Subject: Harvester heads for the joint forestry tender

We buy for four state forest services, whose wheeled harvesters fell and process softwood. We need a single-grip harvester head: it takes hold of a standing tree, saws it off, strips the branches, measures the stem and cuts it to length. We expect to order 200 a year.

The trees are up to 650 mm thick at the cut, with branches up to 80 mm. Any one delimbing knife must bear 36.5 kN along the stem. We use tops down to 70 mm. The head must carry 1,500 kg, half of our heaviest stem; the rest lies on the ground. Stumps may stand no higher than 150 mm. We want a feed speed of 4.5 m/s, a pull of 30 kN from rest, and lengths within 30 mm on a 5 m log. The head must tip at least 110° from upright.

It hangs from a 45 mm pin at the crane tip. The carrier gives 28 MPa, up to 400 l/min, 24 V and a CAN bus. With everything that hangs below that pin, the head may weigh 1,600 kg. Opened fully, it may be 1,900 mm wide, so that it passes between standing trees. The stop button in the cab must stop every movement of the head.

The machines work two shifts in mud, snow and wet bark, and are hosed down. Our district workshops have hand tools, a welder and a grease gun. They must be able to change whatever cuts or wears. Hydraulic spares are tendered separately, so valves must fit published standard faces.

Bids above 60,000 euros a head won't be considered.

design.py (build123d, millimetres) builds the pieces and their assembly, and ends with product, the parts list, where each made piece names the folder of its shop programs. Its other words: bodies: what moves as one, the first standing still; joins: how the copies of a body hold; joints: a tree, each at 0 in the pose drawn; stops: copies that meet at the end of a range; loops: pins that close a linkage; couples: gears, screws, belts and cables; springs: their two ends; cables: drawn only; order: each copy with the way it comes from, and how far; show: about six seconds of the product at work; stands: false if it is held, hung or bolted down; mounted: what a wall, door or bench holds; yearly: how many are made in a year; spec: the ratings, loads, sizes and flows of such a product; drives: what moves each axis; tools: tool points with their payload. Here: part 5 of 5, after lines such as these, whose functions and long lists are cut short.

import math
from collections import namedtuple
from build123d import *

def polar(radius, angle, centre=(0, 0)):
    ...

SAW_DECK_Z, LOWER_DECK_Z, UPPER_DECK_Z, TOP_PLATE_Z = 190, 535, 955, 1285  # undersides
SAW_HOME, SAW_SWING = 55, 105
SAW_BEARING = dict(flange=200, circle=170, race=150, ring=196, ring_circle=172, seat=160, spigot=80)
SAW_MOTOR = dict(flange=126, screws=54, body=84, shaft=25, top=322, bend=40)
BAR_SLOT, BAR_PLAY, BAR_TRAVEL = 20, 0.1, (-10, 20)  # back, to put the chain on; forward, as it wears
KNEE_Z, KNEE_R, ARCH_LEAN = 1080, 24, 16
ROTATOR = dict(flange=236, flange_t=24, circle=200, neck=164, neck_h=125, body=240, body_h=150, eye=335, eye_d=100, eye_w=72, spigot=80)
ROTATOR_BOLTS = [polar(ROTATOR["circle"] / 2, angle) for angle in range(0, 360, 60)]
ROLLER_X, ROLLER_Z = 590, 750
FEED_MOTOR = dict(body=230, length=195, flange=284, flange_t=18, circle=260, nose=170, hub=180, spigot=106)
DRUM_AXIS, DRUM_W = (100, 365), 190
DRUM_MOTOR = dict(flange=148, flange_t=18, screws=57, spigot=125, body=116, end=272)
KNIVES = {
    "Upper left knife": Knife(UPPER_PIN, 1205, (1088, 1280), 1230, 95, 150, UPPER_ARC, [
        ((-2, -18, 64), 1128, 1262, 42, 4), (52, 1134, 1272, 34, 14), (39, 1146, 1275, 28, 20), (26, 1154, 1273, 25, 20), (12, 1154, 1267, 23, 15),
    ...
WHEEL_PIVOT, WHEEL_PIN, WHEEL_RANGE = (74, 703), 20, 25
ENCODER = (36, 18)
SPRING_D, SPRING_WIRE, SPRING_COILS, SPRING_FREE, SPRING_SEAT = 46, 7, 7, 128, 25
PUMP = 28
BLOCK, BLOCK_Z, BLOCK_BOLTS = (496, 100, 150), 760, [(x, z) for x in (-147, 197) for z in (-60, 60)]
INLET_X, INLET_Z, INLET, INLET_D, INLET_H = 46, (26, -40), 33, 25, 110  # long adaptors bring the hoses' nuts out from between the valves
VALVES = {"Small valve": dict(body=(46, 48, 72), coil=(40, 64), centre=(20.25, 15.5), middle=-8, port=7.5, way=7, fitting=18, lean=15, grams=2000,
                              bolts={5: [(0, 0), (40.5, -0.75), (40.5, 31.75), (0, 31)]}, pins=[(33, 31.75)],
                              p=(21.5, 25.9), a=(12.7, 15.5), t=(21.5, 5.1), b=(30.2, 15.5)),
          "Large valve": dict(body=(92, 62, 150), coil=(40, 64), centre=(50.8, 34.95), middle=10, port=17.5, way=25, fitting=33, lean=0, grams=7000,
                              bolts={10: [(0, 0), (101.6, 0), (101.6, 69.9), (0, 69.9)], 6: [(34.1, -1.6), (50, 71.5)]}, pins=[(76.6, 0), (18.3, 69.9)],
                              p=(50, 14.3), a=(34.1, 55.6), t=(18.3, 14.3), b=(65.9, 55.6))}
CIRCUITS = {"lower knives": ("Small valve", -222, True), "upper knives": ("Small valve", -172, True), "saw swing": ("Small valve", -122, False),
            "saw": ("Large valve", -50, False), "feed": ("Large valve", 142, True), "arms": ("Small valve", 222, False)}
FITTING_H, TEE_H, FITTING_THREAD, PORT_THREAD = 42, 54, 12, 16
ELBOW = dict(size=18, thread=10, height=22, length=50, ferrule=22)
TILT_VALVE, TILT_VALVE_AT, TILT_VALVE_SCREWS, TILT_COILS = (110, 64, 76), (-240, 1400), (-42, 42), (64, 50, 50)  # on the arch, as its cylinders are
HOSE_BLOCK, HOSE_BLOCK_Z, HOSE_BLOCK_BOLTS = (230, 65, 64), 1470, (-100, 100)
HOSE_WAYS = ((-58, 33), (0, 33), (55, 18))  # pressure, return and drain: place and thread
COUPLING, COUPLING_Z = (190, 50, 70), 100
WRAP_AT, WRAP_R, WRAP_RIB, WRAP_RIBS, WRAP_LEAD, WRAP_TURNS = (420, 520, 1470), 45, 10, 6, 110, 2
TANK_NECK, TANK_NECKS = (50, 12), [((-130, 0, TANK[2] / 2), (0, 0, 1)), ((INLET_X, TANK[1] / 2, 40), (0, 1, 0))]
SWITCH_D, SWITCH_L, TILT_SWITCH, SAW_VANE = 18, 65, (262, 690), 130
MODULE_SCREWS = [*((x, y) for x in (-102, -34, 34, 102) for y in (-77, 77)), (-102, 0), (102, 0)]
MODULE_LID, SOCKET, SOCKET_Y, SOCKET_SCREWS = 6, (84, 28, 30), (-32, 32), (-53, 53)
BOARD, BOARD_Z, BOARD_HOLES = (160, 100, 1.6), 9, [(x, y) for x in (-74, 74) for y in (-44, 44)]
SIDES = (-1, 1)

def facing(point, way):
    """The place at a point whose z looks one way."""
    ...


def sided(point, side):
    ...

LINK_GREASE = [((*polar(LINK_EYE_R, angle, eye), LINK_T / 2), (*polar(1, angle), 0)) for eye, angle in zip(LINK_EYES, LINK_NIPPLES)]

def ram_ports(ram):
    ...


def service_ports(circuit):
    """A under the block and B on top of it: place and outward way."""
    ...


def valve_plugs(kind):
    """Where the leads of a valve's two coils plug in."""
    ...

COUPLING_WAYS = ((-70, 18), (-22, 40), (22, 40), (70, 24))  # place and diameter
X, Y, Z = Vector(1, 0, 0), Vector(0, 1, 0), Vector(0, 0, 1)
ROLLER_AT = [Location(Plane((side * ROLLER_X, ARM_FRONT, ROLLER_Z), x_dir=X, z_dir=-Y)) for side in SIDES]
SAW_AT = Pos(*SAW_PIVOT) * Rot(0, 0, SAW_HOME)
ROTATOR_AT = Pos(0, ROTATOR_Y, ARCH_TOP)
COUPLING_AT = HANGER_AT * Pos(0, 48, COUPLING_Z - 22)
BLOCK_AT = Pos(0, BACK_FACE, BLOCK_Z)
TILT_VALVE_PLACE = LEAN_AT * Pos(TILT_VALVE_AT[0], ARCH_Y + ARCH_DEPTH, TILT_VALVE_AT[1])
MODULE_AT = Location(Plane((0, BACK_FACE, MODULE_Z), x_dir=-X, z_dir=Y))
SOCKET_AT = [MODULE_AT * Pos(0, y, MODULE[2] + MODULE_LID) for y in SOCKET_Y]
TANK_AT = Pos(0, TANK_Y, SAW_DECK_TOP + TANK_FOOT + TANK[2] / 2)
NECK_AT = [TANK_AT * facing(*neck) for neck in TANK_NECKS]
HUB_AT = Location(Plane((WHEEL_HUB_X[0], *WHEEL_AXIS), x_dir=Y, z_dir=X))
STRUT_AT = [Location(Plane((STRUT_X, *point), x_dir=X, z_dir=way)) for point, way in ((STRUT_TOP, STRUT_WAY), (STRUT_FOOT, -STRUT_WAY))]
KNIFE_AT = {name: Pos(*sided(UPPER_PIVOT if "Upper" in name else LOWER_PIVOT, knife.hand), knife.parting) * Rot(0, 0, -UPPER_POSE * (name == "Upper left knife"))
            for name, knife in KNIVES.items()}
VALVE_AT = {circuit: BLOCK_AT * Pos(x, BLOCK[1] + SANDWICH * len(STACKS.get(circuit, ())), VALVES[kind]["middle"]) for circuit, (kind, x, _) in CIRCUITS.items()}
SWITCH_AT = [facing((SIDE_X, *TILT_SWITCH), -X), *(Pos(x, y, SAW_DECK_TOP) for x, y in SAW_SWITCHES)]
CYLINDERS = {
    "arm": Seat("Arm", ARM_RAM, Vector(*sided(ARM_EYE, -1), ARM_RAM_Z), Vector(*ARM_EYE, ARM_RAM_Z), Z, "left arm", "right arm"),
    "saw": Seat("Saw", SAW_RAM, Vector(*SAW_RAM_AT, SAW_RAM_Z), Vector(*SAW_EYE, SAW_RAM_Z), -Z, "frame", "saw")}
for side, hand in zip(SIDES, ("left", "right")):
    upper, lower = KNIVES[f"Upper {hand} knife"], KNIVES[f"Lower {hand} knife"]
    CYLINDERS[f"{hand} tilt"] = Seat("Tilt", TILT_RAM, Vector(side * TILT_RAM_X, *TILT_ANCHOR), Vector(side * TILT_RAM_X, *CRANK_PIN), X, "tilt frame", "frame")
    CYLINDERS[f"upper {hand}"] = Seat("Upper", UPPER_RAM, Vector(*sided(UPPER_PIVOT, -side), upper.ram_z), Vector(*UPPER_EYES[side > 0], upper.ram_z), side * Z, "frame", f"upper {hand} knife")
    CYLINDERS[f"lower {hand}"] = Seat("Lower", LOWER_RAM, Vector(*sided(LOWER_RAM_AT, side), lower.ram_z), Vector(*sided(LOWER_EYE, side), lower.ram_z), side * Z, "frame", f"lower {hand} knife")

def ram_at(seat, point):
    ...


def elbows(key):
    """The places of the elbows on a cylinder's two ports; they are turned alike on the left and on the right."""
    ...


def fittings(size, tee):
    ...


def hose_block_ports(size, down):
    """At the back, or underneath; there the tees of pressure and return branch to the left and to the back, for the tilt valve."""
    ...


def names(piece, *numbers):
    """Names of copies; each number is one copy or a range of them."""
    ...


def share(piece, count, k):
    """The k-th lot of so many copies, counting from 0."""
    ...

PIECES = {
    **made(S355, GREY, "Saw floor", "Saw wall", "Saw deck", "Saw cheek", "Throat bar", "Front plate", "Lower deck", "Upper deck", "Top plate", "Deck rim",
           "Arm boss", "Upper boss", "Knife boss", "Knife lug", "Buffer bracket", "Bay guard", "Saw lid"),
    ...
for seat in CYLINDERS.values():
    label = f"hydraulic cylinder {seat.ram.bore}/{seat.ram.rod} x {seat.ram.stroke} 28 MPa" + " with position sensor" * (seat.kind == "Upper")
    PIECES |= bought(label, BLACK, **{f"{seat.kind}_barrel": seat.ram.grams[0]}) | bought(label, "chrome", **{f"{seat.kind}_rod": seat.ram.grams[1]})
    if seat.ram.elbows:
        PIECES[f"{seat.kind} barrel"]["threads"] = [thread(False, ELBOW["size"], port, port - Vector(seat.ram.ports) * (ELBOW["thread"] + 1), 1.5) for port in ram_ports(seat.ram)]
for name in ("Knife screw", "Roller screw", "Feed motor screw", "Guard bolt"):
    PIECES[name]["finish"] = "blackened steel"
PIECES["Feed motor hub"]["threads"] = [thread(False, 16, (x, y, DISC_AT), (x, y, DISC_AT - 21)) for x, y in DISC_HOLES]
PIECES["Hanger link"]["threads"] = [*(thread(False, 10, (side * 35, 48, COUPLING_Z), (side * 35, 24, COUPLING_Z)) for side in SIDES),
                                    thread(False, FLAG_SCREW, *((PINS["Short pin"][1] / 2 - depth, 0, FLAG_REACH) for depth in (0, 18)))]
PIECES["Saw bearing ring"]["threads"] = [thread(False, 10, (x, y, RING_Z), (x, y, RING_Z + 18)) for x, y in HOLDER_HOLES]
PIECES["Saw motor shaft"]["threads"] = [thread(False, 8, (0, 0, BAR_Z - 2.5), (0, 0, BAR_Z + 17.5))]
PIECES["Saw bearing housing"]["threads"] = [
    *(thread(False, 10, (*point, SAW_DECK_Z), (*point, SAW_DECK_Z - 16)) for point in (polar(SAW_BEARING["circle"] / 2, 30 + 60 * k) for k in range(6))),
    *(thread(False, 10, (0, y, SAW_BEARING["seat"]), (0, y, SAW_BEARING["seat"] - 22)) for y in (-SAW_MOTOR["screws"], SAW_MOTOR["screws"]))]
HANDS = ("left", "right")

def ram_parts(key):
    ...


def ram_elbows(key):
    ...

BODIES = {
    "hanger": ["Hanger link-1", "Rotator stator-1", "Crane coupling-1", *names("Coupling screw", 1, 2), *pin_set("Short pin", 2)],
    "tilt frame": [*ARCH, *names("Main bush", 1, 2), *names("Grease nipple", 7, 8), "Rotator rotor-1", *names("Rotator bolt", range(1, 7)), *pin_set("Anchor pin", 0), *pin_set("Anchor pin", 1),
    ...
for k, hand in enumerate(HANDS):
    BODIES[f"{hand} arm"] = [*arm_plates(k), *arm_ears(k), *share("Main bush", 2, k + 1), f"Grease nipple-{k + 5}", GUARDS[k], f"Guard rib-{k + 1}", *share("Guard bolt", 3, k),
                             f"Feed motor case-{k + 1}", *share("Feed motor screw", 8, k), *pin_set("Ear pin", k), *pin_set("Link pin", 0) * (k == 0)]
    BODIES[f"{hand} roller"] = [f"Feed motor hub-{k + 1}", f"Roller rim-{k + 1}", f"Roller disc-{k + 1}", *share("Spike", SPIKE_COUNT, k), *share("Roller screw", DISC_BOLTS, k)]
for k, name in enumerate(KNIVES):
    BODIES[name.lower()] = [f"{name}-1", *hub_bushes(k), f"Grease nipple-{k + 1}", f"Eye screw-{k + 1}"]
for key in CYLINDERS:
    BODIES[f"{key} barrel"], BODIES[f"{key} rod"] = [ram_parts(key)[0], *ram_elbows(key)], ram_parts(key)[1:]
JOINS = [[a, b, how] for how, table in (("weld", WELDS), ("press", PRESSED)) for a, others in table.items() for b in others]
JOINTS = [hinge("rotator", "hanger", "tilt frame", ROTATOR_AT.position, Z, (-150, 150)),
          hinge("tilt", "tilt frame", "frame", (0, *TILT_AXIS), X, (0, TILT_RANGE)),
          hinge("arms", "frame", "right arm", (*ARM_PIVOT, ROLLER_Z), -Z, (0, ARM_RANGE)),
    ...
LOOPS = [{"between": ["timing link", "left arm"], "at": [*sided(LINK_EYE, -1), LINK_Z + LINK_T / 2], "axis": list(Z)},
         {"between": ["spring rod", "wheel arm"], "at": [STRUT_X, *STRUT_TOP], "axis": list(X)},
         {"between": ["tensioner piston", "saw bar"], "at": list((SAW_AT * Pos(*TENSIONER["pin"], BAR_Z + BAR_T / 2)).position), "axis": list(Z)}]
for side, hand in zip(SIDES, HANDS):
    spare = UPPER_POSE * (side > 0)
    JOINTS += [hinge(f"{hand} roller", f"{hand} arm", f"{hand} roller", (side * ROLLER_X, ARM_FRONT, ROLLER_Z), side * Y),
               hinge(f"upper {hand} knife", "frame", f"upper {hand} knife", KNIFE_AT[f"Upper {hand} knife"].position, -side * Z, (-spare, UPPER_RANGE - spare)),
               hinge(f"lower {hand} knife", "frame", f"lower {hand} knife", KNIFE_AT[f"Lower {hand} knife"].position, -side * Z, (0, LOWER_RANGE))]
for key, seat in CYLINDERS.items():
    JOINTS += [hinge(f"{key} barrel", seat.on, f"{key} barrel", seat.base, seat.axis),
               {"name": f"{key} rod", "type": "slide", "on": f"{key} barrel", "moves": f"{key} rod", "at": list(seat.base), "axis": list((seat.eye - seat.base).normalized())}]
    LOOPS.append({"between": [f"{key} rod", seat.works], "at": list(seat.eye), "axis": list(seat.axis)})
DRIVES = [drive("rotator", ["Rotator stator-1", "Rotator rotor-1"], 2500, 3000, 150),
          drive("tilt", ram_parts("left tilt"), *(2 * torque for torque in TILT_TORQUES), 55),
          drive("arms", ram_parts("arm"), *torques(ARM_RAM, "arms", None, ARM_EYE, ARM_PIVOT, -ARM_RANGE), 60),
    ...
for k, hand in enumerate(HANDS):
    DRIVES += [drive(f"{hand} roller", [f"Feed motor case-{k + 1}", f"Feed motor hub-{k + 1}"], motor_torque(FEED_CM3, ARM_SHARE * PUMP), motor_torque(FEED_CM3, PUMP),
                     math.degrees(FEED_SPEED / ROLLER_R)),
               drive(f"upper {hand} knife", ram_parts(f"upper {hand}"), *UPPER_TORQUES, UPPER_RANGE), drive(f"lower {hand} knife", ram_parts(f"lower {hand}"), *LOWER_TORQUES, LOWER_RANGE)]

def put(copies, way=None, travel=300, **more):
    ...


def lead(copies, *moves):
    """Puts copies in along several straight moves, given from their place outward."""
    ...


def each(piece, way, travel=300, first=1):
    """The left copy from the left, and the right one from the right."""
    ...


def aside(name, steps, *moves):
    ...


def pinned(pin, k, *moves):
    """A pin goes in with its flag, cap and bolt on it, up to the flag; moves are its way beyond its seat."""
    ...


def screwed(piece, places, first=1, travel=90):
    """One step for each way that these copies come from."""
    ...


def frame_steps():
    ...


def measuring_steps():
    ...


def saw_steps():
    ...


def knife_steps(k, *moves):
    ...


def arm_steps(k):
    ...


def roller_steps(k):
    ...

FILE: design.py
def hydraulic_steps():
    block = [put("Valve block-1"), put(names("Gallery plug", 1, 2), -X), put(names("Gallery plug", 3, 4), X), put(names("Main fitting", 1, 2), Y),
             *(step for piece, size, tee in (("Small fitting", 18, False), ("Small tee", 18, True), ("Large fitting", INLET, False), ("Large tee", INLET, True)) for step in screwed(piece, fittings(size, tee)))]
    tank = [put("Tank tube-1"), *each("Tank end", X), put("Tank foot-1", -Z), *screwed("Tank neck", NECK_AT), put("Oil pump-1", Z), put("Filler cap-1", Y)]
    module = [put("Module case-1"), put("Control board-1", Y), put(names("Board screw", range(1, 5)), Y),
              put("Module gasket-1", Y), put("Module lid-1", Y), put(share("Module lid screw", len(MODULE_SCREWS), 0), Y),
              put(names("Module socket", 1, 2), Y), put(names("Socket screw", range(1, 5)), Y)]
    return [*aside("oil tank", tank, 300 * Y), put(names("Tank bolt", range(1, 5)), Z, 40), *aside("valve block", block, 300 * Y), put(names("Block screw", range(1, 5)), Y),
            put(names("Reducing valve", range(1, 5)), Y), put(names("Relief valve", 1, 2, 3), Y), put([*names("Small valve", range(1, 5)), *names("Large valve", 1, 2)], Y),
            put([*names("Small valve screw", range(1, 5)), *names("Stack screw", range(1, 13)), *names("Large valve screw", range(1, 9)), *names("Middle valve screw", range(1, 5))], Y),
            *aside("module", module, 300 * Y), put(names("Module screw", range(1, 5)), Y)]


def elbow_steps(key, travel):
    return [put(ram_elbows(key), elbows(key)[0].z_axis.direction, travel)]


def tilt_steps():
    back = Y.rotate(Axis.X, ARCH_LEAN)
    arch = [put("Arch front-1"), put(names("Leg", 1, 2), Y), *each("Leg boss", X), put("Arch roof-1", back), put(names("Arch band", 1, 2), back), *each("Leg band", X), put("Arch back-1", Y),
            put("Rotator plate-1", Z), put(names("Anchor lug", 1, 2), Y), put(names("Anchor lug", 3, 4), Y), *each("Main bush", -X, 100), put(names("Grease nipple", 7, 8), Y),
            *(step for hand in HANDS for step in (put(ram_parts(f"{hand} tilt"), Y), *elbow_steps(f"{hand} tilt", 90))), *pinned("Anchor pin", 0), *pinned("Anchor pin", 1),
            put(["Hose block-1", "Tilt valve-1"], back), put([*names("Hose block screw", 1, 2), *names("Tilt valve screw", 1, 2)], back),
            *screwed("Large fitting", hose_block_ports(INLET, False), 3), *screwed("Main tee", hose_block_ports(INLET, True)),
            *screwed("Small fitting", hose_block_ports(18, False) + hose_block_ports(18, True), 5),
            put(["Rotator rotor-1", "Rotator stator-1"], Z), *(lead(f"Rotator bolt-{n}", 57 * Z, (x, y, 0)) for n, (x, y) in enumerate(ROTATOR_BOLTS, 1))]
    return [put(names("Buffer", 1, 2), Y), put(names("Buffer bolt", 1, 2), -Y, 40), *aside("arch", arch, 600 * Y), put(names("Large shim", 3, 4), Y),
            *(step for k in range(2) for pin in ("Tilt pin", "Short pin") for step in pinned(pin, k))]


def ram_way(key, length):
    return (CYLINDERS[key].eye - CYLINDERS[key].base).normalized() * length


ORDER = [*frame_steps(), put([*names("Window grommet", 1, 2), *names("Slot grommet", 1, 2)], in_place="wound"), lead("Tilt switch-1", -20 * X, -110 * Y, 500 * X),
         put("Frame roller-1", -Y), lead(["Frame motor case-1", "Frame motor shaft-1"], -130 * X, 60 * Z, -500 * X), put(["Frame motor case-2", "Frame motor shaft-2"], X, 600),
         put(share("Frame motor screw", 4, 0), -X, 60), put(share("Frame motor screw", 4, 1), X, 60),
         *aside("measuring unit", measuring_steps(), -300 * Y), put(names("Bracket screw", 1, 2, 3), -Y), put("Strut pin-2", X, 70), put("Strut clip-2", -Y, 100),
         *saw_steps(), *(lead(ram_parts(f"lower {hand}"), ram_way(f"lower {hand}", 700)) for hand in HANDS),
         *(lead(f"Eye screw-{5 + k}", (820 - KNIVES[f"Lower {hand} knife"].ram_z) * Z, -120 * Y, SIDES[k] * 700 * X) for k, hand in enumerate(HANDS)),
         *knife_steps(2, -500 * X), put("Small shim-1", -X), *pinned("Lower knife pin", 0, -400 * X), *knife_steps(3, 500 * X), put("Small shim-2", X), *pinned("Lower knife pin", 1, 400 * X),
         lead(ram_parts("saw"), -22 * Z, polar(700, -20) + (0,)), put(names("Saw eye screw", 1, 2), -Z, 120),
         *(lead(name, 14 * place.z_axis.direction, 35 * Z, ram_way("saw", along), polar(900, -20) + (0,)) for name, place, along in zip(ram_elbows("saw"), elbows("saw"), (60, -100))),
         put("Saw chain-1", in_place="wound"),
         lead("Saw lid-1", 8 * Z, -400 * X), put(names("Lid screw", range(1, 5)), Z, 30),
         lead(ram_parts("upper right"), 22 * Z, -800 * X), *knife_steps(1, 70 * X, 22 * Z, 400 * X), put(ram_parts("upper left"), X, 800), *knife_steps(0, -500 * X),
         *pinned("Upper knife pin", 0), *pinned("Upper knife pin", 1), *elbow_steps("upper left", 30), *elbow_steps("upper right", 30),
         put("Fixed knife-1", Z), put(names("Knife screw", range(1, 5)), Z), *each("Side screw", X),
         *aside("timing link", [put("Timing link-1"), put(names("Link bush", 1, 2), -Z), *screwed("Grease nipple", [facing(*way) for way in LINK_GREASE], 9)], -1100 * X),
         put(ram_parts("arm"), X, 1100), *arm_steps(0), *pinned("Link pin", 0), *arm_steps(1), *hydraulic_steps(), *tilt_steps(),
         *aside("hood", [put("Hood-1"), *each("Hood cheek", X), put("Hood grommet-1", in_place="wound")], 400 * Y), put("Hood hatch-1", Y), put(names("Hood bolt", range(1, 5)), Y),
         *roller_steps(0), *roller_steps(1),
         put("Hanger link-1", Z), *pinned("Short pin", 2), put("Crane coupling-1", Y), put(names("Coupling screw", 1, 2), Y)]

GRIP = {"arms": 42, "upper left knife": 60, "upper right knife": 54, "lower left knife": 48, "lower right knife": 48, "wheel arm": 16}
FEED = {"left roller": 720, "right roller": 720, "frame roller": 1260, "measuring wheel": 2000}
SHOW = [{"move": {"rotator": 30, **GRIP}, "seconds": 1.1}, {"move": {"saw swing": SAW_SWING, "saw chain": 3600}, "seconds": 1.1},
        {"move": {"saw swing": 0, "tilt": 90, "rotator": -30}, "seconds": 1.7}, {"move": FEED, "seconds": 1.2, "steady": True},
        {"move": {"saw swing": 80, "saw chain": 7200}, "seconds": 0.8}, {"move": {"saw swing": 0, "tilt": 0, "rotator": 0, **dict.fromkeys(GRIP, 0)}, "seconds": 1.7}]


# ---------------------------------------------------------------- hoses and harness
Port = namedtuple("Port", "body at way")
MAIN_HOSE, MOTOR_HOSE, DRAIN_HOSE, TILT_HOSE, RAM_HOSE, ROTATOR_HOSE, LEAK_HOSE, OIL_HOSE, BUS_CABLE, LEAD = 38, 30, 22, 20, 14, 12, 12, 6, 12, 6
OVER = None  # the points after this move with the far end


def port_on(body, place, at, way):
    """A point of a piece and the way that it looks, from the piece's place."""
    start = (place * Pos(at)).position
    return Port(body, start, (place * Pos(Vector(at) + Vector(way))).position - start)


def coupling_port(x):
    return port_on("hanger", COUPLING_AT, (x, COUPLING[1] + 25, -14), Y)


def rotator_ports(x):
    return (port_on("hanger", COUPLING_AT, (x, COUPLING[1] / 2, -COUPLING[2] / 2), -Z),
            port_on("hanger", ROTATOR_AT, (x, ROTATOR["body"] / 2 + 12, ROTATOR["neck_h"] + ROTATOR["body_h"] - 45), Y))


def block_port(k, down, branch=False):
    """Pressure, return or drain on the hose block."""
    size = HOSE_WAYS[k][1]
    place = hose_block_ports(size, down)[k % 2]
    if branch:
        return port_on("tilt frame", place, (size, 0, TEE_H - size / 2 - 1), X)
    return port_on("tilt frame", place, (TEE_H if down and size == INLET else FITTING_H) * Z, Z)


def inlet_port(k):
    return port_on("frame", BLOCK_AT, (INLET_X, BLOCK[1] + INLET_H, INLET_Z[k]), Y)


def tilt_supply(k):
    """Pressure or return on the tilt valve's side, and the plug on its cap."""
    x, y, z = (size / 2 for size in TILT_VALVE)
    return port_on("tilt frame", TILT_VALVE_PLACE, [(x, 28, HOSE_BLOCK_Z - HOSE_BLOCK[2] / 2 - TEE_H + INLET / 2 + 1 - TILT_VALVE_AT[1]), (x, 52, 22), (TILT_COILS[0] / 2, 2 * y + TILT_COILS[1] / 2, -15)][k], X)


def tilt_port(side, k):
    """Under the tilt valve, A and B each have a port for the left cylinder and one for the right."""
    return port_on("tilt frame", TILT_VALVE_PLACE, (side * 30, (18, 46)[k], -TILT_VALVE[2] / 2), -Z)


def valve_port(circuit, k, branch=0):
    """The upper (0) or lower (1) port of a circuit; a tee's branch looks forward (-1) or back (1)."""
    (at, way), size = service_ports(circuit)[1 - k], VALVES[CIRCUITS[circuit][0]]["fitting"]
    if branch:
        return port_on("frame", BLOCK_AT, Vector(at) + Vector(way) * (TEE_H - size / 2 - 1) + Y * branch * size, Y * branch)
    return port_on("frame", BLOCK_AT, Vector(at) + Vector(way) * (TEE_H if CIRCUITS[circuit][2] else FITTING_H), way)


def ram_port(key, k):
    """The cap's port (0) or the rod's (1); on the saw's cylinder a second port of the cap (2) feeds the tensioner."""
    seat = CYLINDERS[key]
    if seat.ram.elbows and k < 2:
        return port_on(f"{key} barrel", elbows(key)[k], (ELBOW["length"], 0, ELBOW["height"]), X)
    at = ram_ports(seat.ram)[k] if k < 2 else (ram_ports(seat.ram)[0].X + 30) * X + Vector(seat.ram.ports) * seat.ram.tube / 2
    return port_on(f"{key} barrel", ram_at(seat, seat.base), at, seat.ram.ports)


def ram_sensor(key):
    seat = CYLINDERS[key]
    return port_on(f"{key} barrel", ram_at(seat, seat.base), (130, seat.ram.tube / 2, 0), Y)


def feed_port(side, k):
    """The two working ports, and the case drain; both motors are the same."""
    return port_on(f"{HANDS[side > 0]} arm", ROLLER_AT[side > 0], (0, (-35, -85, 15)[k], -FEED_MOTOR["length"]), -Z)


def drum_port(side, k):
    return Port("frame", Vector(side * (200, 245)[k], DRUM_AXIS[0] + DRUM_MOTOR["body"] / 2, DRUM_AXIS[1]), Y)


def drum_drain(side, k):
    """A frame motor's two case drains; the second on the left has a tee."""
    radius, (y, z) = DRUM_MOTOR["body"] / 2, DRUM_AXIS
    return Port("frame", Vector(side * 162, y + radius, z), Y) if k == 0 else Port("frame", Vector(side * (150 + 20 * k), y, z - radius), -Z)


def saw_port(y, z):
    return port_on("frame", SAW_AT, (83, y, SAW_MOTOR["top"] - z), X)

def socket_pin(k, x, y=0):
    return port_on("frame", SOCKET_AT[k], (x, y, SOCKET[2]), Z)


def coil_plug(circuit, k, side):
    """The upper or lower plug of a valve, on its top (1) or underside (-1)."""
    _, y, z = valve_plugs(CIRCUITS[circuit][0])[k]
    return port_on("frame", VALVE_AT[circuit], (0, y - 10, z + 14 * side), Z * side)


def switch_plug(k):
    return port_on("frame", SWITCH_AT[k], (0, 0, SWITCH_L - (35 if k else 17)), Z)


def pump_port(side):
    """Its lead is on the left, its outlet on the right."""
    return port_on("frame", TANK_AT, Vector(TANK_NECKS[0][0]) + (26 * side, 0, TANK_NECK[1] + 45), X * side)


OIL_DUCT, TENSION_DUCT = (port_on("frame", SAW_AT * Rot(0, 0, angle), (SAW_BEARING["flange"] / 2, 0, SAW_DECK_Z - 8), X) for angle in (0, 50))
ENCODER_PLUG = port_on("wheel arm", HUB_AT, (*polar(ENCODER[0] / 2, 60), -8.5), (*polar(1, 60), 0))


def line(d, start, end, *points):
    """A hose or cable from one port to another; the fittings at motors and cylinders, apart from the elbows on some cylinders, are left out."""
    body, through = start.body, []
    for point in points:
        if point is OVER:
            body = end.body
        else:
            through.append([point[3] if len(point) > 3 else body, list(point[:3])])
    return {"d": d, "finish": "black rubber", "through": [[start.body, list(start.at), list(start.way)], *through, [end.body, list(end.at), list(-end.way)]]}


def wrap_rib(k):
    points = [[*polar(WRAP_R, -turn, WRAP_AT), WRAP_AT[2] + k * (WRAP_RIB - 1) + WRAP_LEAD * turn / 360] for turn in range(0, 360 * WRAP_TURNS + 1, 45)]
    return {"d": WRAP_RIB, "finish": "#77797a plastic", "through": [["tilt frame", point] for point in points]}


# Oil: the carrier's pump gives 28 MPa and up to 400 l/min through the crane coupling. The rotator's valve is on the crane. Arms, knives and saw swing
#   have their pressure reduced. Checks hold the arms and knives shut, and port reliefs let them give way to a swelling stem. The tilt valve has port reliefs
#   and a float position, in which the head follows the falling tree. All five motors drain into a line of their own.
# Rails: 24 V 1 A for the logic, and 24 V 6 A for the valves, both from the carrier in the supply cable, and fused there; each has a suppressor on the board,
#   and the logic a 1 A fuse too. The carrier's stop button cuts the valve rail, so that every spool on the head springs shut; a lead on the carrier feeds the rotator's valve from this rail too.
#   The board makes 5 V for the controller, the CAN transceiver and the encoder. Both CAN lines have a TVS array at their header.
# Outputs, on the lower socket, each 0.33 A from the high side of a 3.6 A driver that shuts off on a short or when hot, and reports it: two coils for each of the
#   six valves on the block, three on the tilt valve, and the oil pump. The current of the feed and saw coils is measured and regulated.
# Inputs, on the upper socket: the encoder (length), the sensors in both upper cylinders (diameter), the tilt switch, and the saw's home and end switches.
#   The board also reads the valve rail, and so knows of a stop.
CABLES = [
    # From the crane, in a loop that lets the rotator turn: pressure, return and drain
    line(MAIN_HOSE, coupling_port(COUPLING_WAYS[1][0]), block_port(0, False), (-22, 403, 1967), (38, 543, 1985), (167, 626, 1979), (302, 616, 1909), (358, 579, 1843),
         (394, 535, 1743), OVER, (400, 520, 1589), (396, 532, 1435), (344, 620, 1351), (240, 701, 1352), (140, 719, 1404), (38, 678, 1483), (-25, 597, 1533),
         (-48, 528, 1548)),
    line(MAIN_HOSE, coupling_port(COUPLING_WAYS[2][0]), block_port(1, False), (60, 450, 1978), (101, 500, 1987), (242, 568, 1979), (344, 570, 1928), (421, 544, 1825),
         (439, 525, 1726), OVER, (440, 519, 1547), (440, 531, 1433), (427, 594, 1355), (347, 689, 1337), (217, 727, 1420), (117, 676, 1508), (49, 579, 1557),
         (15, 482, 1560)),
    line(DRAIN_HOSE, coupling_port(COUPLING_WAYS[3][0]), block_port(2, False), (91, 372, 1964), (160, 444, 1969), (292, 491, 1939), (377, 495, 1858), (416, 493, 1759),
         OVER, (420, 495, 1605), (421, 492, 1487), (396, 514, 1402), (323, 568, 1375), (203, 591, 1447), (125, 539, 1514), (79, 465, 1543)),
    # Rotator
    line(ROTATOR_HOSE, *rotator_ports(-40), (-40, 234, 1905), (-40, 314, 1843), (-40, 309, 1807)),
    line(ROTATOR_HOSE, *rotator_ports(40), (40, 234, 1905), (40, 314, 1843), (40, 309, 1807)),
    # On into the hood, in a loop long enough for the head to tilt right over
    line(MAIN_HOSE, block_port(0, True), inlet_port(0), (-58, 354, 1334), (-55, 488, 1310), (-41, 685, 1250), (-22, 807, 1152), OVER, (13, 874, 963), (35, 816, 846),
         (45, 693, 792)),
    line(MAIN_HOSE, block_port(1, True), inlet_port(1), (0, 344, 1340), (3, 510, 1317), (13, 736, 1262), (24, 867, 1160), OVER, (40, 939, 943), (47, 859, 785),
         (46, 677, 720)),
    # Tilt: from the tees of the hose block to its valve, and from there along the arch, so that none of these hoses crosses the tilt axis
    line(TILT_HOSE, block_port(0, True, True), tilt_supply(0)),
    line(TILT_HOSE, block_port(1, True, True), tilt_supply(1), (-18, 352, 1458), (-62, 368, 1472), (-107, 349, 1476), (-129, 322, 1470)),
    line(TILT_HOSE, tilt_port(-1, 0), ram_port("left tilt", 0), (-322, 374, 1303), (-355, 431, 1264), OVER, (-399, 502, 1191)),
    line(TILT_HOSE, tilt_port(-1, 1), ram_port("left tilt", 1), (-291, 361, 1329), (-377, 486, 1245), (-432, 538, 1139), (-447, 525, 967), (-445, 514, 915)),
    line(TILT_HOSE, tilt_port(1, 0), ram_port("right tilt", 0), (-180, 297, 1338), (-91, 309, 1319), (31, 324, 1321), (253, 402, 1319), (362, 472, 1259), OVER,
         (414, 517, 1169)),
    line(TILT_HOSE, tilt_port(1, 1), ram_port("right tilt", 1), (-184, 336, 1350), (-62, 398, 1353), (89, 440, 1365), (222, 468, 1338), (337, 505, 1270),
         (407, 538, 1179), (436, 544, 1100), (448, 535, 1017), OVER, (438, 497, 846)),
    # Feed: each branch runs through an arm's motor and then through a motor of the frame roller. The motors are all alike, so the left branch
    # enters its two at their other ports: then all three rollers drive the stem the same way
    line(MOTOR_HOSE, valve_port("feed", 0, -1), feed_port(1, 0), (158, 245, 846), (192, 229, 821), (245, 228, 775), (329, 210, 707), (394, 208, 678), (480, 196, 667),
         OVER, (538, 166, 675), (581, 108, 692), (594, 17, 710)),
    line(MOTOR_HOSE, drum_port(1, 0), feed_port(1, 1), (184, 315, 399), (188, 362, 471), (215, 328, 585), (263, 237, 656), (370, 177, 674), (491, 141, 668), OVER,
         (575, 50, 664)),
    line(MOTOR_HOSE, valve_port("feed", 1, 1), drum_port(1, 1), (142, 478, 604), (167, 492, 548), (201, 448, 473), (220, 390, 430), (229, 348, 409), (237, 293, 388),
         (243, 219, 370)),
    line(MOTOR_HOSE, valve_port("feed", 0, 1), feed_port(-1, 1), (81, 476, 892), (-12, 484, 931), (-94, 405, 941), (-131, 331, 913), (-168, 259, 842), (-240, 214, 734),
         (-324, 203, 671), (-434, 180, 640), OVER, (-548, 95, 647), (-586, -5, 661)),
    line(MOTOR_HOSE, drum_port(-1, 1), feed_port(-1, 0), (-231, 267, 385), (-213, 346, 460), (-211, 338, 569), (-229, 253, 639), (-292, 172, 682), (-399, 146, 703),
         OVER, (-509, 122, 708), (-566, 68, 712)),
    line(MOTOR_HOSE, valve_port("feed", 1, -1), drum_port(-1, 0), (100, 266, 646), (45, 231, 638), (-19, 238, 628), (-68, 280, 613), (-100, 331, 587), (-129, 375, 546),
         (-159, 402, 493), (-187, 397, 435), (-204, 354, 388), (-206, 291, 368), (-202, 225, 364)),
    # Saw motor, its drain, and the oil for the chain
    line(MOTOR_HOSE, valve_port("saw", 1), saw_port(22, 56), (-90, 381, 547), (-157, 421, 436), (-218, 389, 364), (-256, 304, 292), (-301, 187, 239), (-380, 99, 244),
         (-421, 7, 254), (-438, -110, 261)),
    line(MOTOR_HOSE, valve_port("saw", 0), saw_port(-22, 56), (-79, 363, 938), (-126, 397, 995), (-175, 441, 997), (-226, 484, 946), (-255, 502, 880), (-266, 508, 802),
         (-265, 504, 730), (-259, 493, 659), (-255, 482, 609), (-254, 456, 527), (-259, 428, 467), (-267, 377, 394), (-269, 334, 355), (-273, 267, 318),
         (-291, 205, 295), (-347, 136, 280), (-398, 73, 280), (-411, 32, 283), (-413, -36, 285), (-410, -118, 277), (-419, -208, 268)),
    line(DRAIN_HOSE, block_port(2, True), saw_port(0, 16), (66, 504, 1300), (67, 523, 1295), (81, 715, 1220), OVER, (96, 833, 1087), (104, 813, 980), (104, 695, 813),
         (70, 585, 697), (5, 530, 612), (-176, 444, 450), (-239, 364, 394), (-290, 217, 350), (-407, 45, 313), (-428, -119, 313)),
    line(OIL_HOSE, pump_port(1), OIL_DUCT, (-80, 344, 390), (-108, 312, 347), (-214, 263, 226), (-261, 227, 183), (-296, 170, 169), (-345, 62, 169), (-372, -16, 172),
         (-433, -203, 181)),
    # Saw cylinder; the tensioner takes its oil from the side that holds the bar at home, and a check valve keeps it there
    line(RAM_HOSE, valve_port("saw swing", 0), ram_port("saw", 0), (-147, 371, 919), (-227, 403, 896), (-265, 413, 787), (-259, 384, 603), (-244, 343, 458),
         (-233, 301, 329), (-247, 275, 239), (-291, 244, 162), OVER, (-359, 191, 109)),
    line(RAM_HOSE, valve_port("saw swing", 1), ram_port("saw", 1), (-136, 354, 581), (-187, 317, 357), (-254, 285, 215), (-327, 234, 149), (-434, 90, 114)),
    line(OIL_HOSE, ram_port("saw", 2), TENSION_DUCT, OVER, (-476, -17, 144)),
    # Lower knives
    line(RAM_HOSE, valve_port("lower knives", 0, 1), ram_port("lower left", 0), (-251, 454, 836), (-289, 503, 737), (-251, 511, 628), (-214, 448, 549), OVER,
         (-173, 320, 460)),
    line(RAM_HOSE, valve_port("lower knives", 1), ram_port("lower left", 1)),
    line(RAM_HOSE, valve_port("lower knives", 0), ram_port("lower right", 0), (-178, 385, 954), (-78, 433, 993), (4, 456, 1007), (115, 452, 974), (205, 440, 901),
         (251, 430, 811), (262, 416, 710), (250, 393, 596), (232, 369, 514), (201, 324, 377), OVER, (166, 297, 286)),
    line(RAM_HOSE, valve_port("lower knives", 1, 1), ram_port("lower right", 1), (-95, 450, 557), (63, 419, 461), (208, 353, 366)),
    # Upper knives
    line(RAM_HOSE, valve_port("upper knives", 0), ram_port("upper right", 0), (-189, 354, 957), (-234, 314, 1061), (-217, 270, 1093), OVER, (-112, 212, 1102),
         (-61, 151, 1092)),
    line(RAM_HOSE, valve_port("upper knives", 0, 1), ram_port("upper left", 0), (-113, 448, 934), (-65, 454, 967), (53, 431, 1014), (165, 384, 1061), (230, 294, 1122),
         (156, 230, 1153), OVER, (59, 152, 1168)),
    line(RAM_HOSE, valve_port("upper knives", 1), ram_port("upper right", 1), (-149, 372, 588), (-63, 403, 570), (45, 410, 578), (164, 404, 611), (243, 394, 662),
         (277, 387, 734), (282, 380, 814), (274, 366, 922), (260, 342, 1013), (229, 285, 1079), OVER, (155, 188, 1091)),
    line(RAM_HOSE, valve_port("upper knives", 1, 1), ram_port("upper left", 1), (-196, 423, 657), (-260, 436, 722), (-279, 413, 826), (-273, 384, 922),
         (-258, 343, 1029), (-248, 319, 1071), (-218, 268, 1118), OVER, (-148, 172, 1162)),
    # Arm cylinder
    line(RAM_HOSE, valve_port("arms", 0), ram_port("arm", 0), (171, 345, 940), (81, 301, 920), (18, 261, 847), (-54, 250, 715), (-139, 233, 633), (-227, 182, 627),
         OVER, (-277, 152, 669)),
    line(RAM_HOSE, valve_port("arms", 1), ram_port("arm", 1), (204, 345, 603), (183, 303, 597), (215, 229, 628), (227, 216, 637), (248, 196, 652), OVER,
         (312, 150, 721)),
    # Supply and bus; the tilt valve's lead runs back beside it
    line(BUS_CABLE, coupling_port(COUPLING_WAYS[0][0]), socket_pin(1, 0), (-79, 377, 1969), (-59, 499, 1983), (7, 587, 1986), (92, 654, 1980), (175, 687, 1961),
         (254, 681, 1928), (371, 610, 1843), (409, 570, 1775), (420, 547, 1672, "tilt frame"), (420, 546, 1523, "tilt frame"), (416, 556, 1414, "tilt frame"),
         (384, 563, 1357, "tilt frame"), (302, 561, 1364, "tilt frame"), (220, 494, 1429, "tilt frame"), (137, 385, 1434, "tilt frame"), (103, 411, 1365, "tilt frame"),
         (103, 488, 1328, "tilt frame"), (108, 645, 1307, "tilt frame"), (112, 749, 1265, "tilt frame"), (114, 827, 1214, "tilt frame"), (115, 907, 1131, "tilt frame"),
         OVER, (114, 937, 1013), (109, 900, 909), (99, 822, 852), (88, 719, 825), (74, 583, 838), (54, 520, 925), (45, 505, 969), (10, 452, 1128)),
    line(LEAD, tilt_supply(2), socket_pin(0, -25), (-100, 512, 1351), (-85, 690, 1300), (-66, 812, 1226), OVER, (-41, 927, 1103), (-22, 918, 924), (-13, 836, 852),
         (3, 588, 838), (23, 441, 1069)),
    # Valve coils and oil pump
    line(LEAD, socket_pin(0, -35), coil_plug("arms", 0, 1), (134, 490, 998)),
    line(LEAD, socket_pin(0, -15), coil_plug("feed", 0, 1), (34, 445, 1081), (89, 490, 984)),
    line(LEAD, socket_pin(0, -5), coil_plug("saw", 0, 1), (-34, 494, 954)),
    line(LEAD, socket_pin(0, 5), coil_plug("saw swing", 0, 1), (-44, 453, 1037)),
    line(LEAD, socket_pin(0, 15), coil_plug("upper knives", 0, 1), (-47, 454, 1060)),
    line(LEAD, socket_pin(0, 25), coil_plug("lower knives", 0, 1), (-93, 467, 1042)),
    line(LEAD, socket_pin(0, 35), pump_port(-1), (-195, 434, 1002), (-261, 445, 830), (-270, 442, 709), (-215, 382, 475)),
    # Sensors
    line(LEAD, socket_pin(1, -35), ram_sensor("upper left"), (137, 385, 1179), (224, 305, 1182), (194, 232, 1200)),
    line(LEAD, socket_pin(1, 35), ram_sensor("upper right"), (-197, 338, 1160), (-226, 262, 1126)),
    line(LEAD, socket_pin(1, -25), switch_plug(0), (118, 423, 1070), (174, 357, 968), (199, 286, 856)),
    line(LEAD, socket_pin(1, -15), ENCODER_PLUG, (-9, 413, 1141), (-41, 393, 1064), (-53, 362, 1006), (-63, 328, 950), (-66, 314, 927), (-78, 268, 854),
         (-90, 219, 784), (-100, 173, 737), (-105, 152, 719), OVER, (-115, 88, 662)),
    line(LEAD, socket_pin(1, 15), switch_plug(1), (-40, 413, 1152), (-90, 408, 1092), (-188, 367, 970), (-226, 352, 912), (-254, 346, 837), (-263, 345, 753),
         (-263, 344, 619), (-267, 342, 547), (-276, 335, 481), (-290, 298, 341), (-289, 243, 286), (-308, 198, 266), (-451, 122, 244), (-482, 71, 246), (-501, 0, 252),
         (-520, -95, 262), (-556, -195, 278), (-598, -283, 283)),
    line(LEAD, socket_pin(1, 25), switch_plug(2), (-58, 417, 1142), (-117, 408, 1068), (-170, 393, 997), (-255, 366, 831), (-265, 358, 689), (-265, 355, 624),
         (-265, 353, 591), (-268, 338, 479), (-286, 296, 360), (-298, 230, 273), (-326, 135, 249), (-395, 59, 230), (-439, -16, 240), (-469, -118, 271)),
    # Case drains of the feed motors, from one to the next and on through the saw motor
    line(LEAK_HOSE, drum_drain(1, 0), feed_port(1, 2), (167, 267, 405), (190, 324, 546), (216, 269, 645), (293, 200, 698), (482, 137, 725), OVER, (566, 59, 746)),
    line(LEAK_HOSE, drum_drain(-1, 0), feed_port(-1, 2), (-147, 304, 454), (-186, 304, 609), (-285, 235, 696), OVER, (-520, 115, 733)),
    line(LEAK_HOSE, drum_drain(1, 1), drum_drain(-1, 1), (130, 200, 227), (74, 221, 220), (-39, 222, 220), (-129, 201, 228)),
    line(LEAK_HOSE, drum_drain(-1, 2), saw_port(-28, 16), (-209, 102, 273), (-364, 104, 299), (-409, 73, 301), (-433, -9, 299), (-423, -140, 294)),
    # From the upper coil of each valve to its lower one, and from each socket to its header on the board
    *(line(LEAD, coil_plug(circuit, 0, -1), coil_plug(circuit, 1, 1)) for circuit in CIRCUITS),
    *(line(1.5, port_on("frame", SOCKET_AT[k], (0, 0, -MODULE_LID), -Z), port_on("frame", MODULE_AT, (0, y, BOARD_Z + BOARD[2]), Z)) for k, y in enumerate(SOCKET_Y)),
    *(wrap_rib(k) for k in range(WRAP_RIBS))]


def copies_in(steps):
    """Every copy that an order of assembly names."""
    return [name for step in steps for name in (copies_in(step["steps"]) if "group" in step else step["put"]) if not name.startswith("@")]


BODIES["frame"] = [name for name in copies_in(ORDER) if not any(name in body for body in BODIES.values())]

BRANCH = 36500  # N along the stem, to cut a branch of 80
product = {
    "name": "Forestry harvester head",
    "yearly": 200,
    "pieces": PIECES, "bodies": BODIES, "joins": JOINS, "joints": JOINTS, "loops": LOOPS, "drives": DRIVES,
    "stops": [{"joint": "tilt", "at": 0, "between": ["Buffer-1", "Arch front-1"]},
              {"joint": "saw swing", "at": 0, "between": ["Home buffer-1", "Bar holder-1"]},
              {"joint": "chain tension", "at": BAR_TRAVEL[0], "between": ["Saw bar-1", "Tensioner body-1"]},
              {"joint": "wheel arm", "at": 0, "between": ["Wheel arm-1", "Bracket bar-1"]},
              {"joint": "wheel arm", "at": WHEEL_RANGE, "between": ["Spring rod-1", "Spring seat-1"]}],
    "couples": [{"follows": "nose wheel", "drive": "saw chain", "between": ["Nose wheel-1", "Sprocket-1"], "belt": "Saw chain-1"}],
    "springs": [{"copy": "Wheel spring-1", "from": ["spring seat", list((STRUT_AT[1] * Pos(0, 0, SPRING_SEAT)).position)], "to": ["spring rod", list((STRUT_AT[0] * Pos(0, 0, SPRING_SEAT)).position)]}],
    "tools": [{"on": "Front plate-1", "at": [0, -250, ROLLER_Z], "payload_kg": 1500}],  # half of a 3 t stem, the rest lies on the ground
    "cables": CABLES, "order": ORDER, "show": SHOW,
    "stands": False, "mounted": ["Hanger link-1"],
    "spec": {"grams": 1300000, "size": [1700, None, None], "volts": 24,
             "loads": [{"on": f"{name}-1", "newtons": BRANCH, "way": [0, 0, -1], "at": list((KNIFE_AT[name] * Pos(*sided(polar(knife.arc[1] + 5, 10, knife.arc[0]), knife.hand))).position)}
                       for name, knife in KNIVES.items()] + [{"in": "Valve block-1", "bar": 10 * PUMP}],
             "flows": [{"of": "hydraulic oil", "bar": 10 * PUMP, "in": list(a.at - 3 * a.way), "out": list(b.at - 3 * b.way), "bore": 18}
                       for a, b in ((block_port(k, False), block_port(k, True)) for k in (0, 1))]}}
